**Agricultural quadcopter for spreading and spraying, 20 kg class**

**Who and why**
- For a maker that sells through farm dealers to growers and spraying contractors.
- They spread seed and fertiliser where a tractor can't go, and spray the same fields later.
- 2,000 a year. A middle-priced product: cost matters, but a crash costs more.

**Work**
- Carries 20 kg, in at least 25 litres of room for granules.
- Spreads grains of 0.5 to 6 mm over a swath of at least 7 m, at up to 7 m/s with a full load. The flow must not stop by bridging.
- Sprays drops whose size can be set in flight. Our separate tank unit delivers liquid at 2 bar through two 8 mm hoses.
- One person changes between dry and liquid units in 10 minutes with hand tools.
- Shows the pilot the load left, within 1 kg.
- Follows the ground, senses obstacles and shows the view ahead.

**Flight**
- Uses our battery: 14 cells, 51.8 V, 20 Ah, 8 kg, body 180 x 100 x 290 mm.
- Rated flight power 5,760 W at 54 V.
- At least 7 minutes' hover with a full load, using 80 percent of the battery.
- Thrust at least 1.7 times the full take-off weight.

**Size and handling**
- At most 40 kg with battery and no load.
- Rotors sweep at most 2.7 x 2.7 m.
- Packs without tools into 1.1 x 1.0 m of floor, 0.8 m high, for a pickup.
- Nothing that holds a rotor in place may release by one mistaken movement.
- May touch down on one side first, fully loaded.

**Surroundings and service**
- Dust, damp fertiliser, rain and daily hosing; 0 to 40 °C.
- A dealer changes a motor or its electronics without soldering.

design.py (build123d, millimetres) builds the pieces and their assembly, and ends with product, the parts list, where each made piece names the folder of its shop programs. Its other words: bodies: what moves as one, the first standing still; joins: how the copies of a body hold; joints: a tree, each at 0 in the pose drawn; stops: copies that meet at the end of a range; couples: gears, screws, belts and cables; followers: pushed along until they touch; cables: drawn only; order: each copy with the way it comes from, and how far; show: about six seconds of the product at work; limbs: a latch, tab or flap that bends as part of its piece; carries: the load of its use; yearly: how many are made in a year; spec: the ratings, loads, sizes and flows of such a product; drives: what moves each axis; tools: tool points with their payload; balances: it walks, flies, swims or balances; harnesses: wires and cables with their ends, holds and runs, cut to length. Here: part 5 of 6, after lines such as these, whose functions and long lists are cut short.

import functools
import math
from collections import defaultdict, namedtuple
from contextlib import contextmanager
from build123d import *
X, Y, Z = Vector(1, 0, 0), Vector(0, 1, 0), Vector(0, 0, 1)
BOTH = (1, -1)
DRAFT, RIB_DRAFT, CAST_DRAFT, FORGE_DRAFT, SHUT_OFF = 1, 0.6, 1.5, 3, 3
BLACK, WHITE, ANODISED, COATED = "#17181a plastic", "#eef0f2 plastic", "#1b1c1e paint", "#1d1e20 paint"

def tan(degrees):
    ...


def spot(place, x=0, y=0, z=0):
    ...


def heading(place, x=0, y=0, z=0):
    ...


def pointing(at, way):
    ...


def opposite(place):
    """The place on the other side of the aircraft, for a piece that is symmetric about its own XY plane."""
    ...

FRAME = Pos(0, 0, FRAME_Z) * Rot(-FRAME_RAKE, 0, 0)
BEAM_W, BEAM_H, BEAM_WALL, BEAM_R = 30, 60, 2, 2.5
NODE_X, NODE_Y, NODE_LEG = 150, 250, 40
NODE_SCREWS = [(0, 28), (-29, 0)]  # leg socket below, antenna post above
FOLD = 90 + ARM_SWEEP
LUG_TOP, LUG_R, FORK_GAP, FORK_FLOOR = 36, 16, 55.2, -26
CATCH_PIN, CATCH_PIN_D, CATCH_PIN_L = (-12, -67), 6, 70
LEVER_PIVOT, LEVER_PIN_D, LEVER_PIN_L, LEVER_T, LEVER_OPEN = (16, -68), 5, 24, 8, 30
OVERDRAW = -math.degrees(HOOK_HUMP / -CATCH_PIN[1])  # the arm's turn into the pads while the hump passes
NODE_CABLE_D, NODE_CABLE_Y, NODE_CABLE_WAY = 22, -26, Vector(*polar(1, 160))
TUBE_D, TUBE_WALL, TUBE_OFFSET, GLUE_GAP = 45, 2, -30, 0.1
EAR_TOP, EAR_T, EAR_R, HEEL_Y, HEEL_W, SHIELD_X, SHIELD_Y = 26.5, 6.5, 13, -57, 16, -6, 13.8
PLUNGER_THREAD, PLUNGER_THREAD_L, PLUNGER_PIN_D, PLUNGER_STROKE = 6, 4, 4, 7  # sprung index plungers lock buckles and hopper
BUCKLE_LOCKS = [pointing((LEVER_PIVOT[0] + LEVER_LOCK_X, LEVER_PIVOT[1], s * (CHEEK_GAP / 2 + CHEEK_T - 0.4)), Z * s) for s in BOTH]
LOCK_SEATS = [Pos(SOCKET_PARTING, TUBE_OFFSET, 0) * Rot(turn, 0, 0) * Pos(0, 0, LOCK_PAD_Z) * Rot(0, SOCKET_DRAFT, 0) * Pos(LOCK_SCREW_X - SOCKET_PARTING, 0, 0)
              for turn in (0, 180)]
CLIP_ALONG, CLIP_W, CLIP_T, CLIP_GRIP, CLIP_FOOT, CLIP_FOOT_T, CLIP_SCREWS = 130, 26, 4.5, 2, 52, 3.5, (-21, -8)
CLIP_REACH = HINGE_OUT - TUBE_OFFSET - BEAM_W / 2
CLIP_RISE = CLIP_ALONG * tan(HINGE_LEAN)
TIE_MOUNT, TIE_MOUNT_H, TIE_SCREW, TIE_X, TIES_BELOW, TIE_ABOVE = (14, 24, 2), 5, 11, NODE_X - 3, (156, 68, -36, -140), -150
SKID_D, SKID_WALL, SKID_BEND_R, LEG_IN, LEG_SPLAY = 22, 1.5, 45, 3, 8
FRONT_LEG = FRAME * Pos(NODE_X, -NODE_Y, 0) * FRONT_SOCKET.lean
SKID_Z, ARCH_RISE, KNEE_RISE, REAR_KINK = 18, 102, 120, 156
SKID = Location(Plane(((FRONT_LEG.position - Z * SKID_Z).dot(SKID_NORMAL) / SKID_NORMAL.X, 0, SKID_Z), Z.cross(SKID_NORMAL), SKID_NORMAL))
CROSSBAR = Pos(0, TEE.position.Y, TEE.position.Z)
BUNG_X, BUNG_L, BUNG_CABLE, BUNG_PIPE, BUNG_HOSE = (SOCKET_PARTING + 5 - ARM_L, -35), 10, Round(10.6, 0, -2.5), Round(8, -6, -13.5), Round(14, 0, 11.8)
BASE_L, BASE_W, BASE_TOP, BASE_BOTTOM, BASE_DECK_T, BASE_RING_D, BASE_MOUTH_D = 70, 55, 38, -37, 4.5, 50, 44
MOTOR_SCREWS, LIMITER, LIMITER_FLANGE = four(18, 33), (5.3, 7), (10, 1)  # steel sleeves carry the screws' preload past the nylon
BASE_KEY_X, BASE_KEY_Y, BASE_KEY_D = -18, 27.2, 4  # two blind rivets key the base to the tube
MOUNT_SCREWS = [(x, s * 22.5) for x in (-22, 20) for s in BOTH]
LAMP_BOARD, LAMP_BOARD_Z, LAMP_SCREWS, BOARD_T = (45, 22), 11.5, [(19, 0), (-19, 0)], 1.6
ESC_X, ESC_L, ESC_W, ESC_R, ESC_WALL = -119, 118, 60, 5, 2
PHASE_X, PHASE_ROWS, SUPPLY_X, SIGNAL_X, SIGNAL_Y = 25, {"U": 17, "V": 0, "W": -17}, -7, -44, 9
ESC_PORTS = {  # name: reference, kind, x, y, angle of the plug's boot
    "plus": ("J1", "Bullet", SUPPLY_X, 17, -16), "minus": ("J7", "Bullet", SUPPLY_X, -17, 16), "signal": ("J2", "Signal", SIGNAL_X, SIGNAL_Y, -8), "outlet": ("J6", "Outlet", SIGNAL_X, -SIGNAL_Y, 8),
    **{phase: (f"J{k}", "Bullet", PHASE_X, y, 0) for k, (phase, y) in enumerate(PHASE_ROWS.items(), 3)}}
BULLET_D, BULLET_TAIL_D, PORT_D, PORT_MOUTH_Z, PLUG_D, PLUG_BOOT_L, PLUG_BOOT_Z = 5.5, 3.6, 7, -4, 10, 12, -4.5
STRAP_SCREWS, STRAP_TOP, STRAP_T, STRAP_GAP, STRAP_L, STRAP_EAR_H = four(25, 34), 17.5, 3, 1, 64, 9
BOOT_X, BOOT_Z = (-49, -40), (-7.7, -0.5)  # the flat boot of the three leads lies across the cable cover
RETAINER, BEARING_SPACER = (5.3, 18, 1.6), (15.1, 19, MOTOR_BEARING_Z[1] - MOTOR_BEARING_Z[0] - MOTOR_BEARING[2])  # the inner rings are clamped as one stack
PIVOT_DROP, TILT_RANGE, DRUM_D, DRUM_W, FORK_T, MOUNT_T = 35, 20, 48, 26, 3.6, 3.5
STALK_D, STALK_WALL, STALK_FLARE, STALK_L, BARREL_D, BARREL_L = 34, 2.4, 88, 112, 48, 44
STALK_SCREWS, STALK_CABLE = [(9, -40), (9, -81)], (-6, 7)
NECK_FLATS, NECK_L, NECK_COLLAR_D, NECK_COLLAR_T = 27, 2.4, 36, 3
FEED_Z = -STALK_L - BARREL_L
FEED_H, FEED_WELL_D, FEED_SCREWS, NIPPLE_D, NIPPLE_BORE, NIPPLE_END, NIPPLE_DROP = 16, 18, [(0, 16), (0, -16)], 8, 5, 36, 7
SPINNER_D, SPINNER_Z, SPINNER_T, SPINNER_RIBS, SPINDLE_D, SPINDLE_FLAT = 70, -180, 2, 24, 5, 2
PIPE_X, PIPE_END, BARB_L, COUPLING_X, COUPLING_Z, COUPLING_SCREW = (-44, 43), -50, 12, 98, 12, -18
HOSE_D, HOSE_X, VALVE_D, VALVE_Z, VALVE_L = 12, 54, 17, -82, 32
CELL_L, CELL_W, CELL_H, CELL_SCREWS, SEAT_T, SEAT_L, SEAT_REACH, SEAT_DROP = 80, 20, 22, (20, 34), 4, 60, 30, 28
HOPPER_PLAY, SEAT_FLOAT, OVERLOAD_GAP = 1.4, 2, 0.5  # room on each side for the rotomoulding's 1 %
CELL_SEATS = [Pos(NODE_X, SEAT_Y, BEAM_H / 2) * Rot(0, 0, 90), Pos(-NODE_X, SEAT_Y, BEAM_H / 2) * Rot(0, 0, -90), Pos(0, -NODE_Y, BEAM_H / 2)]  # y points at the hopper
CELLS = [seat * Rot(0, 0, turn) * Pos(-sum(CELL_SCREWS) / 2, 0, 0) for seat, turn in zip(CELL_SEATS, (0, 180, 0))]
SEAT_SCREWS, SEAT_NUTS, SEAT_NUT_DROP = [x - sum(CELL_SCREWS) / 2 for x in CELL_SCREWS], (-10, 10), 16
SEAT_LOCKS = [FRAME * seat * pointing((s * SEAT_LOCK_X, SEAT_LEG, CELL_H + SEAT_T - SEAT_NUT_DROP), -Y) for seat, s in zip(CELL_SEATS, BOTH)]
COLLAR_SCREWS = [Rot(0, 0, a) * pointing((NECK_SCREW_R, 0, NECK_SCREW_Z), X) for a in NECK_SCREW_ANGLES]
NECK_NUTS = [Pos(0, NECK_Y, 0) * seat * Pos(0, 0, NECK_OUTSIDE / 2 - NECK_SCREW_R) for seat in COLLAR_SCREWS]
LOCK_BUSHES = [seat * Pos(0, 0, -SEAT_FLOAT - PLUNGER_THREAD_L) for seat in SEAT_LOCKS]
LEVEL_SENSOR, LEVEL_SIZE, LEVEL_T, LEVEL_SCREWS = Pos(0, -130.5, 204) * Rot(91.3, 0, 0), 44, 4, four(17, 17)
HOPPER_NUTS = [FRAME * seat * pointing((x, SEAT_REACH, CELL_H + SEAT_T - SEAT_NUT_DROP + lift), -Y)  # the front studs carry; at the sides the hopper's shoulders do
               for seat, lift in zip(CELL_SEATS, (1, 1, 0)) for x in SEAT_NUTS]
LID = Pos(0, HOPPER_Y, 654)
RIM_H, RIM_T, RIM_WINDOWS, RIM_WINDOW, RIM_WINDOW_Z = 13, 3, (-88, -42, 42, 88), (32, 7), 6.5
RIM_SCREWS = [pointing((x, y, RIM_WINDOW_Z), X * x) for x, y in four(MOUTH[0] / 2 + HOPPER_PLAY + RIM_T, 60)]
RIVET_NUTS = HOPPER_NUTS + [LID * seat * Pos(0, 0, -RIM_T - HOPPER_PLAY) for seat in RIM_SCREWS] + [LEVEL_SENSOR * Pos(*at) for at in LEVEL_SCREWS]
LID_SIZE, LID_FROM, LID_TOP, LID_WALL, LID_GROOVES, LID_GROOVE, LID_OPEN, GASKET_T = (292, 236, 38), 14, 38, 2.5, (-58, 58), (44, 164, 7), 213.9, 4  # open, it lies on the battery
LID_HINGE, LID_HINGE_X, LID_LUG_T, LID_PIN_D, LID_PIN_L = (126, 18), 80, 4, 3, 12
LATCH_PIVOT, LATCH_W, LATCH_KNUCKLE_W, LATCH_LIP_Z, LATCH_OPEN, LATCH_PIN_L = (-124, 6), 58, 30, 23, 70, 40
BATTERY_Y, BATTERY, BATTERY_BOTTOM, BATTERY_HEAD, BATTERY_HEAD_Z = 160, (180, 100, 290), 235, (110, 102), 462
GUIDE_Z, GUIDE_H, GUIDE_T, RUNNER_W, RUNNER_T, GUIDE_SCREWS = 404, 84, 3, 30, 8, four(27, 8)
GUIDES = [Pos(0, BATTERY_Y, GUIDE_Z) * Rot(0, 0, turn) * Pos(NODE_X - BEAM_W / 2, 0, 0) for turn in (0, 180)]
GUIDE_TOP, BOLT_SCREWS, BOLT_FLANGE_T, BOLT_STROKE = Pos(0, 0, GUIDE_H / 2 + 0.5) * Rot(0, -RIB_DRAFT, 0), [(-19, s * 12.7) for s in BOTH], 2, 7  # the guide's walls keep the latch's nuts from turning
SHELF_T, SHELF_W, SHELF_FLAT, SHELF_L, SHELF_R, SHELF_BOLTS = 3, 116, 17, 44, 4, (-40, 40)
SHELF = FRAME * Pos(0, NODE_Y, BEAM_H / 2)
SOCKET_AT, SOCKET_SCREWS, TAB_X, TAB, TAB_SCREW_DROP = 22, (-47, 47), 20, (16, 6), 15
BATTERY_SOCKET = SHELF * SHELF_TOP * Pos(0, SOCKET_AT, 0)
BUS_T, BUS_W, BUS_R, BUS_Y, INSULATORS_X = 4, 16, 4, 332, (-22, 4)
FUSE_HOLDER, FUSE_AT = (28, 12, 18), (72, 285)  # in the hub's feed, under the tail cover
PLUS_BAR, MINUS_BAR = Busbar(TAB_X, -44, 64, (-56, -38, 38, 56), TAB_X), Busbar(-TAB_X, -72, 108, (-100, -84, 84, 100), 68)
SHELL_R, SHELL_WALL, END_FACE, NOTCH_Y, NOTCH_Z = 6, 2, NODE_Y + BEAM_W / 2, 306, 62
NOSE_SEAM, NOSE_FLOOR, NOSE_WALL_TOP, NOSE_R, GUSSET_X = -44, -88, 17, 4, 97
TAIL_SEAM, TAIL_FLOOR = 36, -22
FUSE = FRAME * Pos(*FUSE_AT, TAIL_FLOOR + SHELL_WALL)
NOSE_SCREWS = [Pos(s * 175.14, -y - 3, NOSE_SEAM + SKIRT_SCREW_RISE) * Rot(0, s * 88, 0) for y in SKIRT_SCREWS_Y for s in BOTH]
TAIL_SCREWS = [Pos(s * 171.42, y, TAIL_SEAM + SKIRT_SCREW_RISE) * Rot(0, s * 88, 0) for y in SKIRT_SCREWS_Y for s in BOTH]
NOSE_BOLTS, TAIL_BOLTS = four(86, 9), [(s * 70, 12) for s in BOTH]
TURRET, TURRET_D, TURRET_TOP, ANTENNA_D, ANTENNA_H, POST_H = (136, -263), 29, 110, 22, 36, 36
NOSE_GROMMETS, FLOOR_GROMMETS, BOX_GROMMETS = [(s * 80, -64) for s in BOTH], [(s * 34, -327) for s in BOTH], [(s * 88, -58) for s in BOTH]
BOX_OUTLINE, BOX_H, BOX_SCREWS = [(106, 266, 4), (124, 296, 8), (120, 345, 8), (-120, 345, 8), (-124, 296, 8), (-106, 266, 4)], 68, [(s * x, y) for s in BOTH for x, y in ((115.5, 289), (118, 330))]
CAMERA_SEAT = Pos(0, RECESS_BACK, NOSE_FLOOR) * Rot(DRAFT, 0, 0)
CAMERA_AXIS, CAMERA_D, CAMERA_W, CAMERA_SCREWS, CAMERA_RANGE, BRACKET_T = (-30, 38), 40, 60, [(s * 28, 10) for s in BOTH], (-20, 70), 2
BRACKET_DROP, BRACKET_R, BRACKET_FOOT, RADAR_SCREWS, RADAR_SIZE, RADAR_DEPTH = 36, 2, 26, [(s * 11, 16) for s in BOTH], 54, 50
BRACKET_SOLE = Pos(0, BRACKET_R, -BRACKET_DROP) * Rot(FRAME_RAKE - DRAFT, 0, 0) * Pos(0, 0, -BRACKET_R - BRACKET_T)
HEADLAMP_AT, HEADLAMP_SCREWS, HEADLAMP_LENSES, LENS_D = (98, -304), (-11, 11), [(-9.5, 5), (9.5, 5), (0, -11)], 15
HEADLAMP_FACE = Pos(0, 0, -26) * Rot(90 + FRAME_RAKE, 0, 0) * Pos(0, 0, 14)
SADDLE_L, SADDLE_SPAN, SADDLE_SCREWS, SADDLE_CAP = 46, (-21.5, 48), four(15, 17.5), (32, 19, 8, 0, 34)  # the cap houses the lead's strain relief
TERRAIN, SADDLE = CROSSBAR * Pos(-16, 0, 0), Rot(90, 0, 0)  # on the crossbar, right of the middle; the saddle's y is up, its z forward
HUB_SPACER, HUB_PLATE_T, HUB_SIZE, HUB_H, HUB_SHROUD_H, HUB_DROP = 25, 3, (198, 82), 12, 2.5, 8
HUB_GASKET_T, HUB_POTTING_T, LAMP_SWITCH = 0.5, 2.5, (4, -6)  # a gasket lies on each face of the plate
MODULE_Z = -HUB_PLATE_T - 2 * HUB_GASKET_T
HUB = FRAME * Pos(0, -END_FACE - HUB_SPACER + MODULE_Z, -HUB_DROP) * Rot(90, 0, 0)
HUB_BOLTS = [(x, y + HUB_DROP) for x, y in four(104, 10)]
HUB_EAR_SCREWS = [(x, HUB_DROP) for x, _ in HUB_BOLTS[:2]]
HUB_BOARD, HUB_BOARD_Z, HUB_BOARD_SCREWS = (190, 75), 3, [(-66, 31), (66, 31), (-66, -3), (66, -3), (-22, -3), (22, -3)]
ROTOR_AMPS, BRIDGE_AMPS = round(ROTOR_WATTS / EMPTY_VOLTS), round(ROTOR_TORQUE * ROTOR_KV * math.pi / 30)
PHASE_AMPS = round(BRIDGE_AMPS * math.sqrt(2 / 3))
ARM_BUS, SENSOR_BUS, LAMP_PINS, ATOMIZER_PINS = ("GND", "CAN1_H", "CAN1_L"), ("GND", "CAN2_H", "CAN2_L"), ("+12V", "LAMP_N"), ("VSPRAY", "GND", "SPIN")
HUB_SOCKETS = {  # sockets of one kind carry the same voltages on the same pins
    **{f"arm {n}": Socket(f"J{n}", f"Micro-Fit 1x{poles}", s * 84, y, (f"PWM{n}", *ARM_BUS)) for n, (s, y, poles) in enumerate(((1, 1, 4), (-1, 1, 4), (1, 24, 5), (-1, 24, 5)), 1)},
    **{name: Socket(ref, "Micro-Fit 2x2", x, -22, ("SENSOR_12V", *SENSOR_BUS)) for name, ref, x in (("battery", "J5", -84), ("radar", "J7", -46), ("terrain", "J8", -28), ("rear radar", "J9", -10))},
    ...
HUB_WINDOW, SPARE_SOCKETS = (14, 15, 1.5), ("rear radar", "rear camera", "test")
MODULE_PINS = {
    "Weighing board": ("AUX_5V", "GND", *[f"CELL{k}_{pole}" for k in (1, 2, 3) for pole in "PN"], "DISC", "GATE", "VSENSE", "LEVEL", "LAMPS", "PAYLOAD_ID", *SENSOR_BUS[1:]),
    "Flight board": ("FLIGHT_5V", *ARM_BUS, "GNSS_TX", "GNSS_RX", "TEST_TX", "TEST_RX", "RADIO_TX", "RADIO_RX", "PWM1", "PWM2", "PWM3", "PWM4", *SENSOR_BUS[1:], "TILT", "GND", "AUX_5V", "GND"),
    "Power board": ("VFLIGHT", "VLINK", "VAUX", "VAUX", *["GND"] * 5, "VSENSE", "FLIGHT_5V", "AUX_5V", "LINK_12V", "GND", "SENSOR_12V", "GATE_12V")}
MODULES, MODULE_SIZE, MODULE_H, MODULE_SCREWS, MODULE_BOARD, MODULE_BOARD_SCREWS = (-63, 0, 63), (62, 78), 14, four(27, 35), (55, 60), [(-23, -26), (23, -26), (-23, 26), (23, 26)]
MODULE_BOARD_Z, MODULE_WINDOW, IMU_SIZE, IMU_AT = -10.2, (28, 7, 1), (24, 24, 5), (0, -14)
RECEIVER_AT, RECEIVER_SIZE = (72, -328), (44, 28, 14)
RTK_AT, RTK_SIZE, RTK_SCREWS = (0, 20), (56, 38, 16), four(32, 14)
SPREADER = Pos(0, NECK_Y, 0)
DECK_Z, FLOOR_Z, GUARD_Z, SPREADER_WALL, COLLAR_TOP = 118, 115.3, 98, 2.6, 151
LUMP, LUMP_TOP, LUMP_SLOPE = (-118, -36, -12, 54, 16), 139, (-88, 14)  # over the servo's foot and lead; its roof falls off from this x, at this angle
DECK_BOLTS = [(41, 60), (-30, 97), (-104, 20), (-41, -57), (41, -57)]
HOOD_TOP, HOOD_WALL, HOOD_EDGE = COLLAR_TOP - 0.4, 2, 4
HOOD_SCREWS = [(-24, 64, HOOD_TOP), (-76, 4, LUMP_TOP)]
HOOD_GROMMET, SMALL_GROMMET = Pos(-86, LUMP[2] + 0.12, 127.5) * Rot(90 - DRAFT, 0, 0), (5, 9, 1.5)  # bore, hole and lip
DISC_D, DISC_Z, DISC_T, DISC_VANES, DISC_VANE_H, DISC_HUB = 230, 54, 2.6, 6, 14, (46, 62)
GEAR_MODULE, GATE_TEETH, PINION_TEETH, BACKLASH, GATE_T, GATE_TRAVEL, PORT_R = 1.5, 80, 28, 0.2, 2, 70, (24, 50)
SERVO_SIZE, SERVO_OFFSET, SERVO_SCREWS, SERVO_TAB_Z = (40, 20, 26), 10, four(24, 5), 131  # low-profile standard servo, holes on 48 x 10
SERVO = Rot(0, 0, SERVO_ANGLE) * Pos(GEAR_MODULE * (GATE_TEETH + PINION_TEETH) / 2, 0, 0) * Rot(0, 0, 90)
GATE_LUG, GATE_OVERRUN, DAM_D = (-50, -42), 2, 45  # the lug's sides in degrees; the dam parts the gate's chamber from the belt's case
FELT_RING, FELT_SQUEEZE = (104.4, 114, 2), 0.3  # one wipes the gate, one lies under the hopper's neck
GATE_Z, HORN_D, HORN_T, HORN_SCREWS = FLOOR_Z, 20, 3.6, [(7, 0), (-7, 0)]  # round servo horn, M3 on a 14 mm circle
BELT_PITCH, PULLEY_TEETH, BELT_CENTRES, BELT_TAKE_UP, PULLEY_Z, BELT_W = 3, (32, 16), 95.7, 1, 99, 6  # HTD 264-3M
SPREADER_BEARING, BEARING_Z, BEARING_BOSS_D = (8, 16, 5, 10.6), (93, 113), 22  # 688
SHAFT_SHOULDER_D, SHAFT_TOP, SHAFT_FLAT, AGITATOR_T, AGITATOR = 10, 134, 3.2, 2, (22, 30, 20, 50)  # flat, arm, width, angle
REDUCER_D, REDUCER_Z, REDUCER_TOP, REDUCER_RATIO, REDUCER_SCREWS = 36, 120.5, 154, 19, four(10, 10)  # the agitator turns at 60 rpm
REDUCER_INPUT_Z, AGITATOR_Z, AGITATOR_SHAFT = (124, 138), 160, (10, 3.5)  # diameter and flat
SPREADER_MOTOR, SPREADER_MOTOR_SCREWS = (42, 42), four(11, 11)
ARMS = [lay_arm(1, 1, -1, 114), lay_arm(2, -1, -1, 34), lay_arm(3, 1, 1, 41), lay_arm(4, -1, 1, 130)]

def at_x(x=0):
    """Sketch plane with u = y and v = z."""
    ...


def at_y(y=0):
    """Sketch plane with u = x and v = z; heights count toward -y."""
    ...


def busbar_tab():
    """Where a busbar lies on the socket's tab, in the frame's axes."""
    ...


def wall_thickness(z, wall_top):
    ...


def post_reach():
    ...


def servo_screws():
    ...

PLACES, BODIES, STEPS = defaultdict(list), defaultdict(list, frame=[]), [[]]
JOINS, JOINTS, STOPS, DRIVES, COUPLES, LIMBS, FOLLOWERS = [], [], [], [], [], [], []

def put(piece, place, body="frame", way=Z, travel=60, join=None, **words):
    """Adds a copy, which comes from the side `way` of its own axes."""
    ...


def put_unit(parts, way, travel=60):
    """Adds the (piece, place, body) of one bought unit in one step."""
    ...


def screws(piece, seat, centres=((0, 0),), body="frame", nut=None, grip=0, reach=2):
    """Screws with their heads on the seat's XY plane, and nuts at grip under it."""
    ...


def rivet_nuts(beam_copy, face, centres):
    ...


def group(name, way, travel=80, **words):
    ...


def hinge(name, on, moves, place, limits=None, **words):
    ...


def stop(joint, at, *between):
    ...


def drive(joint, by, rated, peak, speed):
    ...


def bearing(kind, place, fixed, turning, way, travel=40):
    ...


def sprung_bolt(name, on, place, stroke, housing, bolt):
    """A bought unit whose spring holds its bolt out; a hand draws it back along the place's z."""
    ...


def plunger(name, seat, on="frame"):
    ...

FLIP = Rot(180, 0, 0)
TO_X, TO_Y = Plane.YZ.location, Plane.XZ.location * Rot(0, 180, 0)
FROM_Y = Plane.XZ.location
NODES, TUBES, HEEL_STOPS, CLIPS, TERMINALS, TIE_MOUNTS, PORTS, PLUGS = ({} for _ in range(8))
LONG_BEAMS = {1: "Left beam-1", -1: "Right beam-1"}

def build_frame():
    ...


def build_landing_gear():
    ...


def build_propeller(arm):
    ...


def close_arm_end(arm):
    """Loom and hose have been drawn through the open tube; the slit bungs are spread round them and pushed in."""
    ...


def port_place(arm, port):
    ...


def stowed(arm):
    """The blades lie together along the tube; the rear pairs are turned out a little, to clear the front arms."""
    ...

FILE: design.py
def build_arm(arm):
    n, root, body, up = arm.number, arm.hinge, f"arm {arm.number}", arm.hinge * Rot(90 + 90 * arm.spin, 0, 0)
    with group(body, heading(root, x=1), 120):
        socket = put("Arm socket", root, body)
        for turn in (Location(), FLIP):
            put("Hinge bush", root * turn * Pos(0, 0, EAR_TOP), body, travel=15, join=(socket, "press"))
        tube = TUBES[n] = put("Arm tube A" if arm.roll * ARMS[0].roll > 0 else "Arm tube B", arm.tip, body, way=X, travel=80, join=(socket, "glue"))
        for seat in LOCK_SEATS:
            screws("Button screw M4x8", root * seat, body=body)
        base = put("Motor base", arm.tip, body, way=X, join=(tube, "glue"))
        for s in BOTH:
            put("Blind rivet", arm.tip * pointing((BASE_KEY_X, s * BASE_KEY_Y, 0), Y * s), body, travel=15, join=(tube, "stake"))
        for at in MOTOR_SCREWS:
            put("Limiter", arm.tip * Pos(*at, BASE_TOP - BASE_DECK_T) * FLIP, body, travel=10, join=(base, "press"))
        for piece, way in (("Controller tray", Z), ("Controller strap", -Z)):
            put(piece, arm.tip * Pos(ESC_X, 0, 0), body, way=way, join=(tube, "clamp"))
        screws("Tapping screw 3.5x13", arm.tip * Pos(ESC_X, 0, TUBE_D / 2 + 0.3), STRAP_SCREWS, body)
    put("Hinge pin", up * Pos(0, 0, LUG_TOP), travel=90)
    put("Washer M8", up * FLIP * Pos(0, 0, LUG_TOP), travel=15)
    put("Lock nut M8", up * FLIP * Pos(0, 0, LUG_TOP + 1.6), travel=15)
    pivot = root * Pos(*LEVER_PIVOT, 0)
    lever = put("Buckle lever", pivot, f"lever {n}", way=-Y)
    put("Lever pin", pivot * Pos(0, 0, -LEVER_PIN_L / 2), body, way=Z * arm.side, travel=30, join=(socket, "press"))
    put("Catch pin", root * Pos(*CATCH_PIN, -CATCH_PIN_L / 2), way=Z * -arm.spin, travel=80, join=(NODES[n], "press"))
    plunger(f"catch {n}", root * BUCKLE_LOCKS[arm.spin > 0], body)
    ready = {f"catch {n}": PLUNGER_STROKE, f"buckle {n}": -LEVER_OPEN, **stowed(arm), **stowed(ARMS[2 if arm.side > 0 else 3])}
    hinge(f"fold {n}", "frame", body, root, [OVERDRAW, FOLD], after=ready, holds_by=[lever, f"Catch pin-{n}"])
    hinge(f"buckle {n}", body, f"lever {n}", pivot, [-LEVER_OPEN, 0], after={f"catch {n}": PLUNGER_STROKE, f"fold {n}": OVERDRAW}, holds_by=[f"Plunger pin-{n}", lever])
    stop(f"fold {n}", OVERDRAW, socket, HEEL_STOPS[n])
    stop(f"fold {n}", FOLD, tube, CLIPS[n])
    clip, jaw_root = PLACES["Arm clip"][n - 1], CLIP_RISE + 7
    LIMBS.append({"name": f"clip jaw {n}", "of": CLIPS[n], "box": [[0, jaw_root, -CLIP_W], [2 * CLIP_REACH, CLIP_RISE + TUBE_D, CLIP_W]],
                  "at": spot(clip, CLIP_REACH - TUBE_D / 2 - 1, jaw_root), "axis": heading(clip, z=1), "range": [0, 6]})
    FOLLOWERS.append({"joint": f"clip jaw {n}", "between": [CLIPS[n], tube], "toward": -1})
    stop(f"buckle {n}", 0, lever, f"Catch pin-{n}")
    stop(f"buckle {n}", -LEVER_OPEN, lever, socket)


def atomizer_place(arm):
    return arm.tip * Pos(0, 0, BASE_BOTTOM - PIVOT_DROP)


def build_atomizer(arm):
    n, pivot = arm.number, atomizer_place(arm)
    body, stalk, spinner, cheek = f"arm {n}", f"atomizer {n}", f"spinner {n}", DRUM_W / 2 + FORK_T
    fork = put("Atomizer fork", pivot, body, way=-Z)
    for at in MOUNT_SCREWS:
        screws("Tapping screw 3.5x13", pivot * Pos(*at, PIVOT_DROP - MOUNT_T) * FLIP, body=body)
    with group(stalk, heading(pivot, z=-1)):
        motor = put_unit([("Atomizer motor", pivot, stalk), ("Atomizer spindle", pivot, spinner)], Z)
        halves = [pivot, pivot * Rot(0, 0, 180)]
        shells = [put("Stalk shell", place, stalk, way=Y) for place in halves]
        for place in halves:
            screws("Tapping screw 2.9x9.5", place * Pos(0, 2.5, 0) * TO_Y, STALK_SCREWS, stalk)
        collar = put("Feed collar", pivot * Pos(0, 0, FEED_Z), stalk, way=-Z)
        screws("Cap screw M3x8", pivot * Pos(0, 0, FEED_Z - 2.5) * FLIP, FEED_SCREWS, stalk)
        put("Atomizer disc", pivot * Pos(0, 0, SPINNER_Z), spinner, way=-Z)
        put("Lock nut M4", pivot * Pos(0, 0, SPINNER_Z) * FLIP, spinner)
        elbow = put("Feed elbow", pivot, stalk, way=X, join=(collar, "press"))  # held by its collet and sealed by its O-ring
        hose = put("Feed hose", pivot * Pos(HOSE_X, 0, FEED_Z - NIPPLE_DROP + 18), stalk, travel=15, join=(elbow, "press"))  # barbs and hose clips
        put("Check valve", pivot * Pos(HOSE_X, 0, VALVE_Z), stalk, travel=15, join=(hose, "press"))
    screws("Cap screw M6x45", pivot * Pos(0, arm.side * -(cheek + 0.05), 0) * Rot(90 * arm.side, 0, 0), body=body)
    put("Wing knob", pivot * Pos(0, arm.side * (cheek + 0.17), 0) * Rot(-90 * arm.side, 0, 0), body, travel=20)
    hinge(f"tilt {n}", body, stalk, pivot * FROM_Y, [-TILT_RANGE, TILT_RANGE], holds_by=[fork, shells[0]])
    hinge(spinner, stalk, spinner, pivot)
    drive(spinner, motor, 0.06, 0.15, 90000)


def build_tail():
    for cell, seat, beam_copy in zip(CELLS, CELL_SEATS, (*LONG_BEAMS.values(), "Front beam-1")):
        put("Load cell", FRAME * cell)
        for x in CELL_SCREWS:
            put("Long crush sleeve", FRAME * cell * Pos(-x, 0, -BEAM_H), way=-Z, join=(beam_copy, "press"))
        screws("Cap screw M5x70", FRAME * cell * Pos(0, 0, -BEAM_H) * FLIP, [(-x, 0) for x in CELL_SCREWS])
        put("Hopper seat", FRAME * seat * Pos(0, 0, CELL_H))
        screws("Countersunk screw M4x12", FRAME * seat * Pos(0, 0, CELL_H + SEAT_T - 0.1), [(x, 0) for x in SEAT_SCREWS])
    for place, beam_copy in zip(GUIDES, LONG_BEAMS.values()):
        rivet_nuts(beam_copy, place * Rot(0, 0, 180) * TO_X, GUIDE_SCREWS)
        if place is GUIDES[0]:
            with group("latched guide", heading(place, x=-1), 60):
                put("Battery guide", place)
                latch = put_unit([("Latch housing", place * GUIDE_TOP, "frame"), ("Latch bolt", place * GUIDE_TOP, "battery latch")], Z)
                screws("Button screw M4x12", place * GUIDE_TOP * Pos(0, 0, BOLT_FLANGE_T), BOLT_SCREWS, nut="Lock nut M4", grip=BOLT_FLANGE_T + GUIDE_T)
            sprung_bolt("battery latch", "frame", place * GUIDE_TOP * Pos(-25, 0, 6) * TO_X, BOLT_STROKE, *latch)
        else:
            put("Battery guide", place, way=-X)
        screws("Button screw M4x12", place * Pos(-GUIDE_T, 0, 0) * Rot(0, 0, 180) * TO_X, GUIDE_SCREWS)
    for hand, s in (("Left", 1), ("Right", -1)):
        place = FRAME * Location(Plane((s * COUPLING_X, NODE_Y - BEAM_W / 2, COUPLING_Z), -Y, -X))
        rivet_nuts("Rear beam-1", place * TO_X, [(COUPLING_SCREW, 0)])
        put(f"{hand} coupling", place, way=X, travel=30)
        screws("Button screw M4x12", place * at_x(3).location, [(COUPLING_SCREW, 0)])
    for x, (u, z) in zip(SHELF_BOLTS, TAIL_BOLTS):
        put("Long crush sleeve", SHELF * Pos(x, 0, 0) * FLIP, way=-Z, join=("Rear beam-1", "press"))
        put("Short crush sleeve", FRAME * Pos(u, END_FACE, z) * FROM_Y, way=-Z, join=("Rear beam-1", "press"))
    with group("tail", heading(FRAME, y=1)):
        put("Tail tray", FRAME)
        put("Fuse holder", FUSE, join=("Tail tray-1", "glue"))
        put("Power box", FRAME, way=-Z)
        screws("Tapping screw 2.2x9.5", FRAME * Pos(0, 0, TAIL_FLOOR + SHELL_WALL), BOX_SCREWS)
        for x, z in BOX_GROMMETS:
            put("Grommet", FRAME * Pos(x, BOX_OUTLINE[0][1] + (TAIL_FLOOR - z) * tan(DRAFT), z) * Rot(-90, 0, 0), way=-Z, travel=15)
    screws("Cap screw M4x40", FRAME * at_y(END_FACE - BEAM_W).location, TAIL_BOLTS, nut="Lock nut M4", grip=BEAM_W + wall_thickness(TAIL_BOLTS[0][1] - 3, TAIL_SEAM))
    with group("socket", heading(FRAME, z=1), 130):
        put("Socket shelf", SHELF)
        put("Battery socket", BATTERY_SOCKET)
        screws("Cap screw M4x16", BATTERY_SOCKET * Pos(0, 0, 5), [(x, 0) for x in SOCKET_SCREWS], nut="Lock nut M4", grip=5 + SHELF_T)
        for piece, bar in (("Minus busbar", MINUS_BAR), ("Plus busbar", PLUS_BAR)):
            put(piece, FRAME, way=heading(busbar_tab(), y=1), travel=15)
            screws("Button screw M5x10", FRAME * busbar_tab() * Pos(bar.x, BUS_T, 0) * TO_Y)
        for x in INSULATORS_X:
            put("Insulator", FRAME * Pos(x, BUS_Y, MINUS_BAR.z + BUS_T), way=Y, travel=20)
            screws("Button screw M4x12", FRAME * Pos(x, BUS_Y, PLUS_BAR.z + BUS_T))
            screws("Button screw M4x12", FRAME * Pos(x, BUS_Y, MINUS_BAR.z) * FLIP)
    screws("Cap screw M5x70", SHELF * Pos(0, 0, SHELF_T), [(x, 0) for x in SHELF_BOLTS], nut="Lock nut M5", grip=SHELF_T + BEAM_H)
    for bar in (MINUS_BAR, PLUS_BAR):
        for x in (*bar.studs, bar.hub):
            TERMINALS[x] = screws("Terminal screw M4x6", FRAME * Pos(x, BUS_Y, bar.z + BUS_T + 1))


def build_nose():
    seat = FRAME * CAMERA_SEAT
    head = Pos(spot(seat, 0, *CAMERA_AXIS))
    rivet_nuts("Front beam-1", FRAME * at_y(-END_FACE).location, NOSE_BOLTS + [(x, y - HUB_DROP) for x, y in HUB_BOLTS])
    with group("nose", heading(FRAME, y=-1)):
        put("Nose tray", FRAME)
        for x, z in NOSE_GROMMETS:
            put("Wall grommet", FRAME * Pos(x, -END_FACE, z) * FROM_Y, way=-Z, travel=15)
        for at in FLOOR_GROMMETS:
            put("Grommet", FRAME * Pos(*at, NOSE_FLOOR), way=-Z, travel=15)
        put("Receiver", FRAME * Pos(*RECEIVER_AT, NOSE_FLOOR + SHELL_WALL), join=("Nose tray-1", "glue"))  # foam tape
        for s in BOTH:
            lamp = FRAME * Pos(s * HEADLAMP_AT[0], HEADLAMP_AT[1], NOSE_FLOOR)
            for x in HEADLAMP_SCREWS:
                put("Headlamp spacer", lamp * Pos(x, 0, 0) * FLIP, travel=10, join=("Nose tray-1", "glue"))
            put_unit([("Headlamp", lamp, "frame"), *[("Headlamp lens", lamp * HEADLAMP_FACE * Pos(*at), "frame") for at in HEADLAMP_LENSES]], heading(lamp, z=-1))
            screws("Cap screw M3x12", lamp * Pos(0, 0, SHELL_WALL), [(x, 0) for x in HEADLAMP_SCREWS])
        with group("radar", heading(seat, y=-1)):
            put("Radar bracket", seat)
            put_unit([(piece, seat * BRACKET_SOLE, "frame") for piece in ("Radar case", "Radome")], -Z)
            screws("Cap screw M3x8", seat * BRACKET_SOLE * Pos(0, 0, BRACKET_T), RADAR_SCREWS)
        camera = put_unit([("Camera yoke", seat, "frame"), ("Camera head", head, "camera"), ("Camera window", head, "camera")], heading(seat, y=-1), 70)
        screws("Cap screw M3x16", seat * at_y(-BRACKET_T - 4).location, CAMERA_SCREWS, nut="Lock nut M3", grip=4 + BRACKET_T + SHELL_WALL)
    for x, z in NOSE_BOLTS:
        face = FRAME * at_y(-END_FACE - wall_thickness(z - 4, NOSE_WALL_TOP)).location * Pos(x, z)
        put("Washer M4", face, travel=10)
        screws("Button screw M4x12", face * Pos(0, 0, 1))
    hinge("camera tilt", "frame", "camera", head * TO_X, CAMERA_RANGE)
    drive("camera tilt", camera[:2], 0.1, 0.25, 120)  # the servo lies inside the bought gimbal
    for at in HUB_BOLTS:
        put("Hub standoff", HUB * Pos(*at, MODULE_Z - HUB_SPACER) * Rot(0, 0, 30), travel=10)
    with group("hub", heading(FRAME, z=1), 120):
        put("Hub housing", HUB)
        put("Hub board", HUB * Pos(0, 0, HUB_BOARD_Z), way=-Z)
        for at in HUB_BOARD_SCREWS:
            screws("Tapping screw 2.9x8", HUB * Pos(*at, HUB_BOARD_Z) * FLIP)
        put("Hub potting", HUB * Pos(0, 0, HUB_H - SHELL_WALL - HUB_POTTING_T), join=("Hub housing-1", "glue"), in_place="poured")
        for socket in map(HUB_SOCKETS.get, SPARE_SOCKETS):
            put("Blanking cap", HUB * Pos(socket.x, socket.y, HUB_H + HUB_SHROUD_H), travel=10, join=("Hub housing-1", "press"))
        put("RTK module", HUB * Pos(*RTK_AT, HUB_H))
        screws("Tapping screw 2.9x9.5", HUB * Pos(*RTK_AT, HUB_H + 8), RTK_SCREWS)
        with group("hub plate", heading(HUB, z=-1)):
            plate = put("Hub plate", HUB * Pos(0, 0, MODULE_Z + HUB_GASKET_T))
            for z, way in ((-HUB_GASKET_T, Z), (MODULE_Z, -Z)):
                put("Hub gasket", HUB * Pos(0, 0, z), way=way, travel=10, join=(plate, "glue"))
        screws("Button screw M3x6", HUB * Pos(0, 0, 3), HUB_EAR_SCREWS)
        for x, board in zip(MODULES, MODULE_PINS):
            with group(board.lower(), heading(HUB, z=-1)):
                name = put(board, HUB * Pos(x, 0, MODULE_BOARD_Z))
                if board == "Flight board":
                    put("Inertial unit", HUB * Pos(x, 0, MODULE_BOARD_Z) * Pos(*IMU_AT) * FLIP, travel=10, join=(name, "solder"))
                case = put("Module case", HUB * Pos(x, 0, MODULE_Z), way=-Z)
                put("Vent membrane", HUB * Pos(x, 0, MODULE_Z - MODULE_H) * FLIP, travel=10, join=(case, "glue"))
                screws("Button screw M3x6", HUB * Pos(x, 0, MODULE_BOARD_Z + BOARD_T), MODULE_BOARD_SCREWS)
            screws("Button screw M3x6", HUB * Pos(x, 0, MODULE_Z - 3) * FLIP, MODULE_SCREWS)
    screws("Cap screw M4x16", HUB * Pos(0, 0, 3), HUB_BOLTS)
    for s in BOTH:
        reach = post_reach()
        post = FRAME * Location(Plane((s * (NODE_X + NODE_SCREWS[1][0]), -NODE_Y, BEAM_H / 2), (s * reach.X, reach.Y, 0), Z))
        with group(f"antenna {s}", heading(FRAME, z=1)):
            put("Antenna post", post)
            put("Antenna", post * Pos(reach.length, 0, POST_H))
            screws("Button screw M4x8", post * Pos(reach.length, 0, POST_H - 3) * FLIP)
        screws("Button screw M6x12", post * Pos(0, 0, 4))

def build_hopper():
    with group("hopper", heading(FRAME, z=1), 420):
        put("Hopper", Location())
        for place in RIVET_NUTS:
            put("Rivet nut", place, travel=15, join=("Hopper-1", "crimp"))
        for place in NECK_NUTS:
            put("Neck rivet nut", place, travel=16, join=("Hopper-1", "crimp"))
        for place in LOCK_BUSHES:
            put("Lock bush", place, travel=16, join=("Hopper-1", "crimp"))
        for place in HOPPER_NUTS:
            put("Hopper stud", place, travel=10)
        put("Level sensor", LEVEL_SENSOR, travel=15)
        screws("Button screw M4x12", LEVEL_SENSOR * Pos(0, 0, LEVEL_T), LEVEL_SCREWS)
        with group("rim", Z):
            put("Lid rim", LID)
            for seat in RIM_SCREWS:
                put("Rim washer", LID * seat * Pos(0, 0, -RIM_T - HOPPER_PLAY), way=-Z, travel=10, join=("Lid rim-1", "glue"))
        for seat in RIM_SCREWS:
            screws("Button screw M4x12", LID * seat)
        with group("lid", Z):
            put("Lid", LID, "lid")
            put("Lid gasket", LID * Pos(0, 0, LID_TOP - LID_WALL - GASKET_T), "lid", way=-Z, join=("Lid-1", "glue"))
        for s in BOTH:
            put("Lid pin", LID * pointing((s * (LID_HINGE_X - LID_PIN_L / 2), *LID_HINGE), X * s), travel=20, join=("Lid rim-1", "press"))
        latch = LID * Pos(0, *LATCH_PIVOT) * TO_X
        put("Lid latch", latch, "latch", way=-X, travel=30)
        put("Latch pin", latch * Pos(0, 0, -LATCH_PIN_L / 2), travel=45, join=("Lid rim-1", "press"))
    for k, seat in enumerate(SEAT_LOCKS, 1):
        plunger(f"hopper lock {k}", seat)
    hinge("latch", "frame", "latch", latch, [0, LATCH_OPEN], holds_by=["Lid-1", "Lid latch-1"])  # the gasket presses the lid's lip up under the hook
    hinge("lid", "frame", "lid", LID * pointing((0, *LID_HINGE), -X), [0, LID_OPEN], after={"latch": LATCH_OPEN}, holds_by=["Lid latch-1", "Lid-1"])
    stop("lid", LID_OPEN, "Lid-1", "Battery-1")
    stop("latch", LATCH_OPEN, "Lid latch-1", "Lid rim-1")


def build_spreader():
    motor, servo = SPREADER * Pos(0, BELT_CENTRES, 0), SPREADER * SERVO
    with group("spreader", -Z, 35):
        body = put("Spreader body", SPREADER)
        put("Gate", SPREADER * Pos(0, 0, GATE_Z), "gate")
        reducer = put_unit([("Reducer housing", SPREADER, "frame"), ("Reducer input", SPREADER, "disc"), ("Reducer output", SPREADER, "agitator")], Z)
        screws("Cap screw M3x12", SPREADER * Pos(0, 0, FLOOR_Z - SPREADER_WALL) * FLIP, REDUCER_SCREWS)
        with group("spindle", -Z):
            shaft = put("Spreader shaft", SPREADER, "disc")
            put("Shaft pulley", SPREADER * Pos(0, 0, PULLEY_Z), "disc", travel=70)
            screws("Set screw M3x4", SPREADER * Pos(8.5, 0, PULLEY_Z + 10.7) * TO_X, body="disc")
            lower, upper = (bearing("Spreader", SPREADER * Pos(0, 0, z), "frame", "disc", way, 60) for z, way in zip(BEARING_Z, (-Z, Z)))
        with group("deck", Z):
            collar = put("Spreader collar", SPREADER)
            for z, way in ((GATE_Z + GATE_T - FELT_SQUEEZE, -Z), (DECK_Z + SPREADER_WALL, Z)):
                put("Felt ring", SPREADER * Pos(0, 0, z), way=way, join=(collar, "glue"))
            disc_drive = put_unit([("Spreader motor", motor, "frame"), ("Spreader motor shaft", motor, "disc motor")], Z)
            screws("Button screw M3x6", motor * Pos(0, 0, DECK_Z) * FLIP, SPREADER_MOTOR_SCREWS)
            put("Motor pulley", motor * Pos(0, 0, PULLEY_Z), "disc motor", way=-Z)
            screws("Set screw M3x4", motor * Pos(6, 0, PULLEY_Z + 10.7) * TO_X, body="disc motor")
            gate_drive = put_unit([("Gate servo", servo, "frame"), ("Servo output", servo, "pinion")], Z)
            screws("Tapping screw 2.9x9.5", SPREADER * Pos(0, 0, SERVO_TAB_Z + 2.5), servo_screws())
            put("Gate pinion", servo * Pos(0, 0, GATE_Z), "pinion", way=-Z)
            screws("Button screw M3x5", servo * Pos(0, 0, GATE_Z) * FLIP, HORN_SCREWS, "pinion")
        put("Belt", SPREADER * Pos(0, 0, PULLEY_Z + 1.1), in_place="wound")
        guard = put("Spreader guard", SPREADER, way=-Z, travel=80)
        screws("Cap screw M4x35", SPREADER * Pos(0, 0, DECK_Z + SPREADER_WALL), DECK_BOLTS, nut="Lock nut M4", grip=DECK_Z - GUARD_Z + 2 * SPREADER_WALL)
        with group("hood", Z):
            put("Spreader hood", SPREADER)
            put("Small grommet", SPREADER * HOOD_GROMMET * FLIP, way=-Z, travel=10)
        for at in HOOD_SCREWS:
            screws("Tapping screw 2.9x9.5", SPREADER * Pos(*at))
        put("Spreader disc", SPREADER, "disc", way=-Z)
        put("Washer M4", SPREADER * Pos(0, 0, DISC_HUB[0]) * FLIP, "disc")
        screws("Button screw M4x8", SPREADER * Pos(0, 0, DISC_HUB[0] - 1) * FLIP, body="disc")
        put("Agitator", SPREADER * Pos(0, 0, AGITATOR_Z), "agitator")
        put("Shaft retainer", SPREADER * Pos(0, 0, AGITATOR_Z + AGITATOR_T), "agitator")
        screws("Button screw M5x10", SPREADER * Pos(0, 0, AGITATOR_Z + AGITATOR_T + RETAINER[2]), body="agitator")
    for seat in COLLAR_SCREWS:
        screws("Button screw M5x16", SPREADER * seat, reach=14)
    JOINS.extend([[upper[0], body, "press"], [lower[0], guard, "press"], [upper[1], shaft, "press"], [lower[1], shaft, "press"]])
    hinge("disc", "frame", "disc", SPREADER * Pos(0, 0, GUARD_Z))
    hinge("disc motor", "frame", "disc motor", motor * Pos(0, 0, DECK_Z))
    hinge("gate", "frame", "gate", SPREADER * Pos(0, 0, GATE_Z), [-GATE_OVERRUN, GATE_TRAVEL + GATE_OVERRUN])
    for at in JOINTS[-1]["range"]:
        stop("gate", at, "Gate-1", body)
    hinge("agitator", "frame", "agitator", SPREADER * Pos(0, 0, REDUCER_TOP))
    hinge("pinion", "frame", "pinion", servo * Pos(0, 0, GATE_Z))
    COUPLES.append({"follows": "disc motor", "drive": "disc", "between": ["Motor pulley-1", "Shaft pulley-1"], "belt": "Belt-1"})
    COUPLES.append({"follows": "agitator", "drive": "disc", "ratio": 1 / REDUCER_RATIO, "between": [reducer[2], reducer[1]], "unit": True})
    COUPLES.append({"follows": "pinion", "drive": "gate", "ratio": -GATE_TEETH / PINION_TEETH, "between": ["Gate pinion-1", "Gate-1"]})
    drive("disc", disc_drive, 0.5, 1.2, 6900)
    drive("gate", gate_drive, 3, 6, 90)


def close_up():
    for arm in ARMS:
        close_arm_end(arm)
    for piece, seats in (("Nose cover", NOSE_SCREWS), ("Tail cover", TAIL_SCREWS)):
        put(piece, FRAME, travel=200)
        for seat in seats:
            screws("Tapping screw 2.9x9.5", FRAME * seat)
    put("Battery", Pos(0, BATTERY_Y, GUIDE_Z), travel=320)
    STEPS[-1][-1]["aside"] = {"Latch bolt-1": heading(GUIDES[0] * GUIDE_TOP, x=1) * BOLT_STROKE}


build_frame()
build_landing_gear()
for each_arm in ARMS:
    build_arm(each_arm)
build_tail()
build_hopper()
build_spreader()
for rear_arm in ARMS[2:]:
    build_atomizer(rear_arm)
build_nose()
close_up()
for each_arm in ARMS:
    build_propeller(each_arm)


# ---------------------------------------------------------------- wiring
# 46 to 58.8 V  battery (its own fuse and switch; pulling it cuts everything) > socket > busbars > four controllers, 31 A each when it is nearly empty, and a 15 A fuse > the hub
# Hub's fuses   headlamps 3 A (switched on the hub), spreader motor 3 A, flight converter 1 A, link and spare converters 1 A, sensor and gate converters 1 A; rear controllers > atomizers, 3 A
# 12 V, 3 x 1 A one current-limited converter each for the receiver, for gate servo and level sensor, and for radars, camera and the battery's data port
# 5 V, 2 x 1 A  one for the flight module alone; the spare backs it up through a diode, and feeds the weighing and positioning modules and the load cells (fused 0.25 A)
# Rotors        bridge on each controller board, commanded by a pulse line and CAN 1; it stops on disarming or on lost signal, and switches its arm's lamp
# Atomizers     driver in the motor, speed pulse from the arm's controller.  Disc and gate: driver in the unit, pulse from the weighing module
# Camera tilt   servo in the gimbal, pulse from the flight module.  Radars and battery report on CAN 2
COLOURS = {"GND": "black", **dict.fromkeys(("VDISC", "VLAMPS", "VSPRAY"), "red"), "+12V": "orange", "GATE_12V": "orange", "LAMPS_N": "blue", "LAMP_N": "blue"}
CORE_COLOURS, CABLE_D = ("brown", "black", "white", "green", "yellow", "grey", "pink", "blue"), {4: 3.9, 6: 4.5, 8: 4.9}
AMPS, HEADLAMP_AMPS = {"GND": 1.9, "VDISC": 1.5, "VSPRAY": 1.9, "+12V": 0.15, "GATE_12V": 0.5}, 0.75
WIRED_AFTER, TIE_Z = "@antenna -1", BEAM_H / 2 + TIE_MOUNT_H


def end(on, by, place, at, out, **words):
    return {"on": on, "by": by, "at": spot(place, *at), "out": heading(place, *out), **words}


def hold(place, at, along, **words):
    return {**words, "at": spot(place, *at), "along": heading(place, *along)}


def led(place, *points, side=1):
    return [spot(place, side * x, y, z) for x, y, z in points]


def hub_plug(name):
    return {"board": "Hub board-1", "ref": HUB_SOCKETS[name].ref, "fitted_in_place": True, "keyed": "like sockets have like pins; an arm's lead reaches its own side only"}


def controller_end(arm, port):
    by, words = {"Bullet": ("bullet", {"mm2": 10, "amps": 100}), "Signal": ("M8 4", {}), "Outlet": ("M8 5", {"fitted_in_place": True})}[ESC_PORTS[port][1]]
    return end(PORTS[arm.number, port], by, port_place(arm, port), (PLUG_BOOT_L, 0, PLUG_BOOT_Z), X, drawn=PLUGS[arm.number, port], after=f"@controller {arm.number}", **words)


def wires(nets, start, stop, size, first=1, amps=None, onto=1):
    return [[net, f"{start}.{first + k}", f"{stop}.{onto + k}", f"{size} {COLOURS.get(net, 'white')}", amps or AMPS.get(net, 0.05)] for k, net in enumerate(nets)]


def cable(nets, start, stop, first=1):
    return {"kind": f"{len(nets)}x0.14 cable, twisted pairs", "d": CABLE_D[len(nets)], "from": start, "to": stop,
            "cores": [[net, str(first + k), str(k + 1), colour, 0.3] for k, (net, colour) in enumerate(zip(nets, CORE_COLOURS))]}


def braided(*via):
    return {"via": via, "cover": "braid"}


def harness(name, ends, holds, runs, after=WIRED_AFTER, **conductors):
    return {"name": name, "after": after, "ends": ends, "holds": holds, "runs": runs, **conductors}


def side_harness(side):
    """From the busbars and the hub along one long beam, and through nodes and tubes to the controllers of that side."""
    def way(*points):
        return led(FRAME, *points, side=side)

    def ring_on(bar, x, length):
        ends[f"stud {x}"] = end(TERMINALS[x], "ring M4", FRAME, (x, BUS_Y, bar.z + BUS_T), (side * 88 - x, -50, 0), row=heading(FRAME, z=1))
        runs.append([f"stud {x}", length, "box"])
        return f"stud {x}.1"

    front, rear = [arm for arm in ARMS if arm.side == side]
    ends, single, jacketed = {}, [], []
    holds = {"box": hold(FRAME, (side * 88, 274, -58), -Y), "nose": hold(FRAME, (side * 85, -300, -62), (side * 0.2, -1, 0.2)),
             f"fork {rear.number}": hold(FRAME, (side * 108, 228, -53), (side, -1.1, 0.3)), f"fork {front.number}": hold(FRAME, (side * 128, -192, -46), (-side, -1, -0.4)),
             **{f"tie {k}": hold(FRAME, (side * TIE_X, y, -TIE_Z - 6.4), -Y, tie=TIE_MOUNTS[side, y]) for k, y in enumerate(TIES_BELOW, 1)}}
    runs = [braided("box", 55, *way((89, 256, -58)), f"fork {rear.number}", 88, "tie 1", 89, "tie 2", 106, *way((TIE_X, -2, -44)), "tie 3", 105, "tie 4", 60, f"fork {front.number}",
             130, *way((96, -228, -58), (82, -266, -63)), "nose")]
    for arm, plus, minus, plus_l, hinge_l, hub_l in ((front, 38, 84, 72, 220, 95), (rear, 56, 100, 63, 226, 135)):
        n, e, z = arm.number, arm.end, HUB_SOCKETS[f"arm {arm.number}"].y - HUB_DROP
        ends.update({f"hub {n}": hub_plug(f"arm {n}"), **{f"{port} {n}": controller_end(arm, port) for port in ("plus", "minus", "signal")}})
        holds.update({f"{name} {n}": hold(arm.tip, (x, *BUNG_CABLE[1:]), X, by=f"Tube bung-{k}", after=f"Tube bung-{k}") for k, (name, x) in enumerate(zip(("root", "tip"), BUNG_X), 2 * n - 1)})
        holds[f"channel {n}"] = hold(arm.tip, (-12, 0, 30), -X)
        runs += [braided(f"fork {n}", hinge_l, *way((110, e * 214, -26), (121, e * 221, -5), (140, e * 227, e * 2)), spot(arm.hinge, FORK_FLOOR, NODE_CABLE_Y), f"root {n}"),
                 [f"root {n}", 480, f"tip {n}", 140, *led(arm.tip, (12, 0, -8), (33, 0, 11), (12, 0, 31)), f"channel {n}"],
                 *[[f"channel {n}", 110, *led(arm.tip, (-44, s * 7.5, 27.3), (-66, s * 8, 28), (-94, s * 8.5, 32.5)), f"{port} {n}"] for port, s in zip(("plus", "minus"), BOTH)],
                 [f"channel {n}", 145, *led(arm.tip, (-44, 2.2, 26), (-70, 3, 26.6), (-94, 8, 26.6), (-126, 6, 30)), f"signal {n}"],
                 ["nose", hub_l, *way((100 + 4 * e, -336 - 4 * e, -36), (90, -338 - 4 * e, z - 10)), f"hub {n}"]]
        single += [["VBAT", ring_on(PLUS_BAR, side * plus, plus_l), f"plus {n}.1", "AWG10 red silicone", ROTOR_AMPS], ["GND", ring_on(MINUS_BAR, side * minus, 51), f"minus {n}.1", "AWG10 black silicone", ROTOR_AMPS]]
        jacketed.append(cable((f"PWM{n}>THROTTLE", *ARM_BUS), f"hub {n}", f"signal {n}"))
    ends["hub"] = hub_plug("power" if side > 0 else "battery")
    runs.append(["nose", 75 if side > 0 else 95, *way((92, -334, -48)), "hub"])
    if side > 0:
        ends["fuse"] = end("Fuse holder-1", "lead", FUSE, (FUSE_HOLDER[0] / 2, 0, 6), X)
        runs.append(["fuse", 88, *way((99, 292, -12), (101, 306, -22), (95, 300, -48)), "box"])
        single += [["VBAT", "fuse.1", "hub.2", "AWG16 red silicone", 4.5], ["GND", ring_on(MINUS_BAR, MINUS_BAR.hub, 54), "hub.1", "AWG16 black silicone", 4.5]]
    else:
        ends["battery"] = end("Battery socket-1", "lead", BATTERY_SOCKET, (0, 0, -SHELF_T - 2), -Z)
        runs.append(["battery", 185, *way((0, 303, -20), (12, 300, -52), (64, 298, -56)), "box"])
        jacketed.append(cable(HUB_SOCKETS["battery"].nets, "hub", "battery"))
    return harness("Left side" if side > 0 else "Right side", ends, holds, runs, wires=single, cables=jacketed)


def fuse_lead():
    ends = {"stud": end(TERMINALS[PLUS_BAR.hub], "ring M4", FRAME, (PLUS_BAR.hub, BUS_Y, PLUS_BAR.z + BUS_T), (4, -3, 0), row=heading(FRAME, z=1)),
            "fuse": end("Fuse holder-1", "lead", FUSE, (-FUSE_HOLDER[0] / 2, 0, 6), -X)}
    return harness("Hub fuse", ends, {}, [["stud", 64, *led(FRAME, (44, 310, -26), (44, 294, -12)), "fuse"]], wires=[["VBAT", "stud.1", "fuse.1", "AWG16 red silicone", 4.5]])


def phase_leads(arm):
    ends, runs = {}, []
    for phase, row in PHASE_ROWS.items():
        ends[f"motor {phase}"] = end(f"Stator-{arm.number}", "lead", arm.tip, (BOOT_X[0], row, BASE_TOP + PLUG_BOOT_Z), -X)
        ends[phase] = controller_end(arm, phase)
        runs.append([f"motor {phase}", 34, phase])
    return harness(f"Phases {arm.number}", ends, {}, runs, PLUGS[arm.number, "W"],
                   wires=[[phase, f"motor {phase}.1", f"{phase}.1", "AWG8 black silicone", PHASE_AMPS] for phase in PHASE_ROWS])


def outlet_lead(arm):
    """From the controller to the arm's lamp and, on a rear arm, on to the atomizer."""
    n, pivot = arm.number, atomizer_place(arm)
    ends, holds = {"controller": controller_end(arm, "outlet"), "lamp": {"board": f"Lamp board-{n}", "ref": "J1"}}, {}
    way, single = led(arm.tip, (-126, -6, 30), (-94, -8, 26.4), (-70, -3, 26.4), (-44, -2, 26), (-26, -5, 34), (-6, -8.5, 33)), wires(LAMP_PINS, "controller", "lamp", "AWG26")
    runs = [["controller", 222, *way, *led(arm.tip, (22, -8.5, 30), (34, -10, 12)), "lamp"]]
    if arm.end > 0:
        ends["motor"] = end(f"Atomizer motor-{n - 2}", "lead", pivot, (0, 0, NECK_L + NECK_COLLAR_T - STALK_L), Z)
        holds = {"mouth": hold(arm.tip, (14, -8.5, 30), X), "pipe": hold(arm.tip, (PIPE_X[1], BUNG_PIPE.u + 6, -30), -Z, tie=f"Feed pipe-{n - 2}", after=f"Feed pipe-{n - 2}")}
        runs = [["controller", 170, *way, "mouth"], ["mouth", 50, spot(arm.tip, 32, -11, 14), "lamp"], ["mouth", 85, *led(arm.tip, (36, -5, 26), (42.5, 0, 4)), "pipe",
                180, *led(pivot, (40, 0, 6), (24, 0, -6), (7, 0, -11), (0, 0, -30), (0, 0, -80)), "motor"]]
        single += wires(ATOMIZER_PINS, "controller", "motor", "AWG24", len(LAMP_PINS) + 1)
    return harness(f"Outlet {n}", ends, holds, runs, wires=single)


def unit_lead(socket, unit, length, *points):
    return harness(socket.capitalize(), {"hub": hub_plug(socket), "unit": unit}, {}, [["unit", length, *led(FRAME, *points), "hub"]], cables=[cable(HUB_SOCKETS[socket].nets, "hub", "unit")])


def headlamp_harness():
    ends, runs, single = {"hub": hub_plug("lamps")}, [["hub", 30, "fork"]], []
    for k, s in enumerate(BOTH, 1):
        ends[f"lamp {k}"] = end(f"Headlamp-{k}", "M8 2", FRAME, (s * (HEADLAMP_AT[0] - 17), HEADLAMP_AT[1], NOSE_FLOOR - 7.5), X * -s)
        runs.append({"via": ["fork", 110, *led(FRAME, (30, -321, -72), (34, -322, -88), (34, -312, -104), side=s), f"lamp {k}"], "cover": "sleeve"})
        single += wires(HUB_SOCKETS["lamps"].nets[:2], "hub", f"lamp {k}", "AWG22", 2 * k - 1, HEADLAMP_AMPS)
    return harness("Headlamps", ends, {"fork": hold(FRAME, (4, -326, -52), -Z)}, runs, wires=single)


def weighing_harness():
    top, nets = TIE_Z + 2.2, HUB_SOCKETS["weight"].nets
    ends = {"hub": hub_plug("weight"), **{f"cell {k}": end(f"Load cell-{k}", "lead", FRAME * cell, (-CELL_L / 2, 0, 8), -X) for k, cell in enumerate(CELLS, 1)}}
    holds = {"left": hold(FRAME, (TIE_X, TIE_ABOVE, top), -Y, tie=TIE_MOUNTS[1, TIE_ABOVE]), "right": hold(FRAME, (-TIE_X, TIE_ABOVE, top), -Y, tie=TIE_MOUNTS[-1, TIE_ABOVE]),
             "module": hold(FRAME, (0, -283, 33), -X, by="tape", on="Module case-2"), "fork": hold(FRAME, (-65, -304, 44), -Y)}
    runs = [["cell 1", 138, "left", 230, *led(FRAME, (128, -212, 36), (92, -252, 36), (56, -280, 36)), "module", 85, *led(FRAME, (-50, -284, 40)), "fork"],
            ["cell 2", 138, "right", 190, *led(FRAME, (-128, -212, 38), (-92, -246, 46), (-68, -278, 46)), "fork"],
            ["cell 3", 100, *led(FRAME, (-84, -251, 39), (-92, -268, 39), (-80, -284, 41)), "fork"], ["fork", 120, *led(FRAME, (-65, -338, 20), (-65, -340, -14)), "hub"]]
    return harness("Weighing", ends, holds, runs, cables=[cable(nets[4 * k:4 * k + 4], "hub", f"cell {k + 1}", 4 * k + 1) for k in range(3)])


PAYLOAD_PLUG, GATE_PLUG = Pos(-184, -66, 143), Pos(-146, -98, 138) * Rot(0, 0, -48)  # on the right skid's arch; y points at the spreader
MOTOR_PINS, GATE_PINS, LEVEL_PINS = (HUB_SOCKETS["payload"].nets[first:last] for first, last in ((0, 4), (4, 7), (7, 10)))


def inline(by, place, way, mates, **words):
    return {"by": by, "at": place.position, "out": heading(place, y=way), "mates": mates, **words}


def leg_harness():
    """Hangs from the right front leg down to the skid's arch, and forks there to the terrain radar and the spreader's plugs."""
    leg = opposite(FRONT_LEG) * FLIP
    ends = {"terrain": hub_plug("terrain"), "payload": hub_plug("payload"), "radar": end("Terrain radar-1", "lead", TERRAIN, (-SADDLE_L / 2, 6, 28), -X),
            "spreader": inline("push-pull 7", PAYLOAD_PLUG, -1, "Spreader.plug"), "gate": inline("M8 3", GATE_PLUG, -1, "Gate.plug")}
    holds = {"nose": hold(FRAME, (-56, -296, -68), (-1, 0.5, 0)), "hip": hold(leg, (-SKID_D / 2 - 4, 0, -100), -Z, tie="Skid-2"),
             "arch": hold(opposite(SKID), (-150, ARCH_RISE + SKID_D / 2 + 4, 0), X, tie="Skid-2"), "bar": hold(CROSSBAR, (-110, 0, SKID_D / 2 + 2.2), X, tie="Crossbar-1")}
    runs = [["terrain", 95, *led(FRAME, (-28, -334, -44), (-34, -314, -64)), "nose"], ["payload", 165, *led(FRAME, (62, -326, -44), (44, -304, -60), (-20, -300, -64)), "nose"],
            braided("nose", 165, *led(FRAME, (-76, -268, -68), (-98, -240, -84), (-136, -258, -104)), "hip", 320, Vector(-144, -288, 290), Vector(-164, -250, 210), Vector(-194, -205, 148), "arch"),
            ["arch", 140, spot(CROSSBAR, -178, 20, 44), spot(CROSSBAR, -150, 2, 22), "bar", 80, "radar"], braided("arch", 55, "spreader"), braided("arch", 41, "gate")]
    single = [*wires(MOTOR_PINS, "payload", "spreader", "AWG22"), *wires(GATE_PINS, "payload", "gate", "AWG24", 5), *wires(LEVEL_PINS, "payload", "spreader", "AWG24", 8, onto=5)]
    return harness("Leg", ends, holds, runs, wires=single, cables=[cable(HUB_SOCKETS["terrain"].nets, "terrain", "radar")])


def spreader_harness():
    ends = {"plug": inline("push-pull 7", PAYLOAD_PLUG, 1, "Leg.spreader"),
            "motor": end("Spreader motor-1", "lead", SPREADER, (-SPREADER_MOTOR[0] / 2, BELT_CENTRES, 145), -X),
            "level": end("Level sensor-1", "lead", LEVEL_SENSOR, (-14, 0, LEVEL_T + 2.5), -X)}
    holds = {"fork": hold(SPREADER, (-87, 24, LUMP_TOP + 3), (1, 1, 0), by="tape", on="Spreader hood-1"), "neck": hold(SPREADER, (-68, -20, 170), Y, by="tape", on="Hopper-1")}
    runs = [{"via": via, "cover": "sleeve"} for via in (["plug", 130, spot(SPREADER, -160, 14, 138), spot(SPREADER, -122, 8, 134), "fork"], ["fork", 125, spot(SPREADER, -72, 60, 156), spot(SPREADER, -52, 92, 150), "motor"],
                                                        ["fork", 95, spot(SPREADER, -72, 36, 158), "neck", 155, spot(SPREADER, -66, -100, 186), "level"])]
    return harness("Spreader", ends, holds, runs, wires=[*wires(MOTOR_PINS, "plug", "motor", "AWG22"), *wires(LEVEL_PINS, "plug", "level", "AWG24", 5)])


def gate_lead():
    """The servo's lead is threaded out through the hood's grommet before it gets its plug."""
    ends = {"plug": inline("M8 3", GATE_PLUG, 1, "Leg.gate", fitted_in_place=True),
            "servo": end("Gate servo-1", "lead", SPREADER * SERVO, (SERVO_OFFSET + SERVO_SIZE[0] / 2, 0, HOOD_GROMMET.position.Z), X)}
    holds = {"hood": hold(SPREADER * HOOD_GROMMET, (0, 0, -HOOD_WALL / 2), -Z, by="Small grommet-1")}
    runs = [{"via": ["plug", 75, "hood"], "cover": "sleeve"}, ["hood", 64, spot(SPREADER, -88, 24, 127), "servo"]]
    return harness("Gate", ends, holds, runs, wires=wires(GATE_PINS, "plug", "servo", "AWG24"))


def antenna_lead(k, side):
    ends = {"antenna": end(f"Antenna-{k}", "lead", FRAME, (side * (TURRET[0] - 7), TURRET[1] - 7, BEAM_H / 2 + POST_H), -Z),
            "module": end("RTK module-1", "SMA", HUB * Pos(*RTK_AT, HUB_H), (side * 16, RTK_SIZE[1] / 2 + 4.6, 9), X * side)}
    return harness(f"Antenna {k}", ends, {}, [["antenna", 140, *led(FRAME, (112, -290, 46), (70, -316, 54), side=side), "module"]], cables=[{"kind": "coax", "d": 1.8, "from": "antenna", "to": "module"}])


def liquid_hose(arm):
    """From the coupling on the rear beam through node and tube to the feed pipe; it slides in the root bung as the arm folds."""
    (d, y, z), s = BUNG_PIPE, arm.side
    ends = {"coupling": end("Left coupling-1" if s > 0 else "Right coupling-1", "fitting", FRAME, (s * (COUPLING_X + 16), NODE_Y - 25, COUPLING_Z), X * s),
            "pipe": end(f"Feed pipe-{arm.number - 2}", "fitting", arm.tip, (PIPE_X[0] - BARB_L, y, z), -X)}
    runs = [["coupling", 640, *led(FRAME, (140, NODE_Y - 22.6, 8), (184, NODE_Y - 6.6, 8), side=s),
             *led(arm.tip, (BUNG_X[0], *BUNG_HOSE[1:]), (-420, -12, 6), (-330, 0, -13), (-240, -12, 6), (-130, y, z)), "pipe"]]
    return harness(f"Liquid {arm.number}", ends, {}, runs, cables=[{"kind": "black PU hose 8x5", "d": d, "from": "coupling", "to": "pipe"}])


def bellows_hose(arm):
    """Concertina hose from the feed pipe to the check valve; it follows the atomizer's tilt."""
    pivot = atomizer_place(arm)
    return {"d": HOSE_D, "finish": WHITE, "through": [[f"arm {arm.number}", spot(arm.tip, PIPE_X[1], BUNG_PIPE.u, PIPE_END), heading(arm.tip, z=-1)],
                                                      [f"atomizer {arm.number}", spot(pivot, HOSE_X, 0, VALVE_Z + VALVE_L + 8), heading(pivot, z=-1)]]}
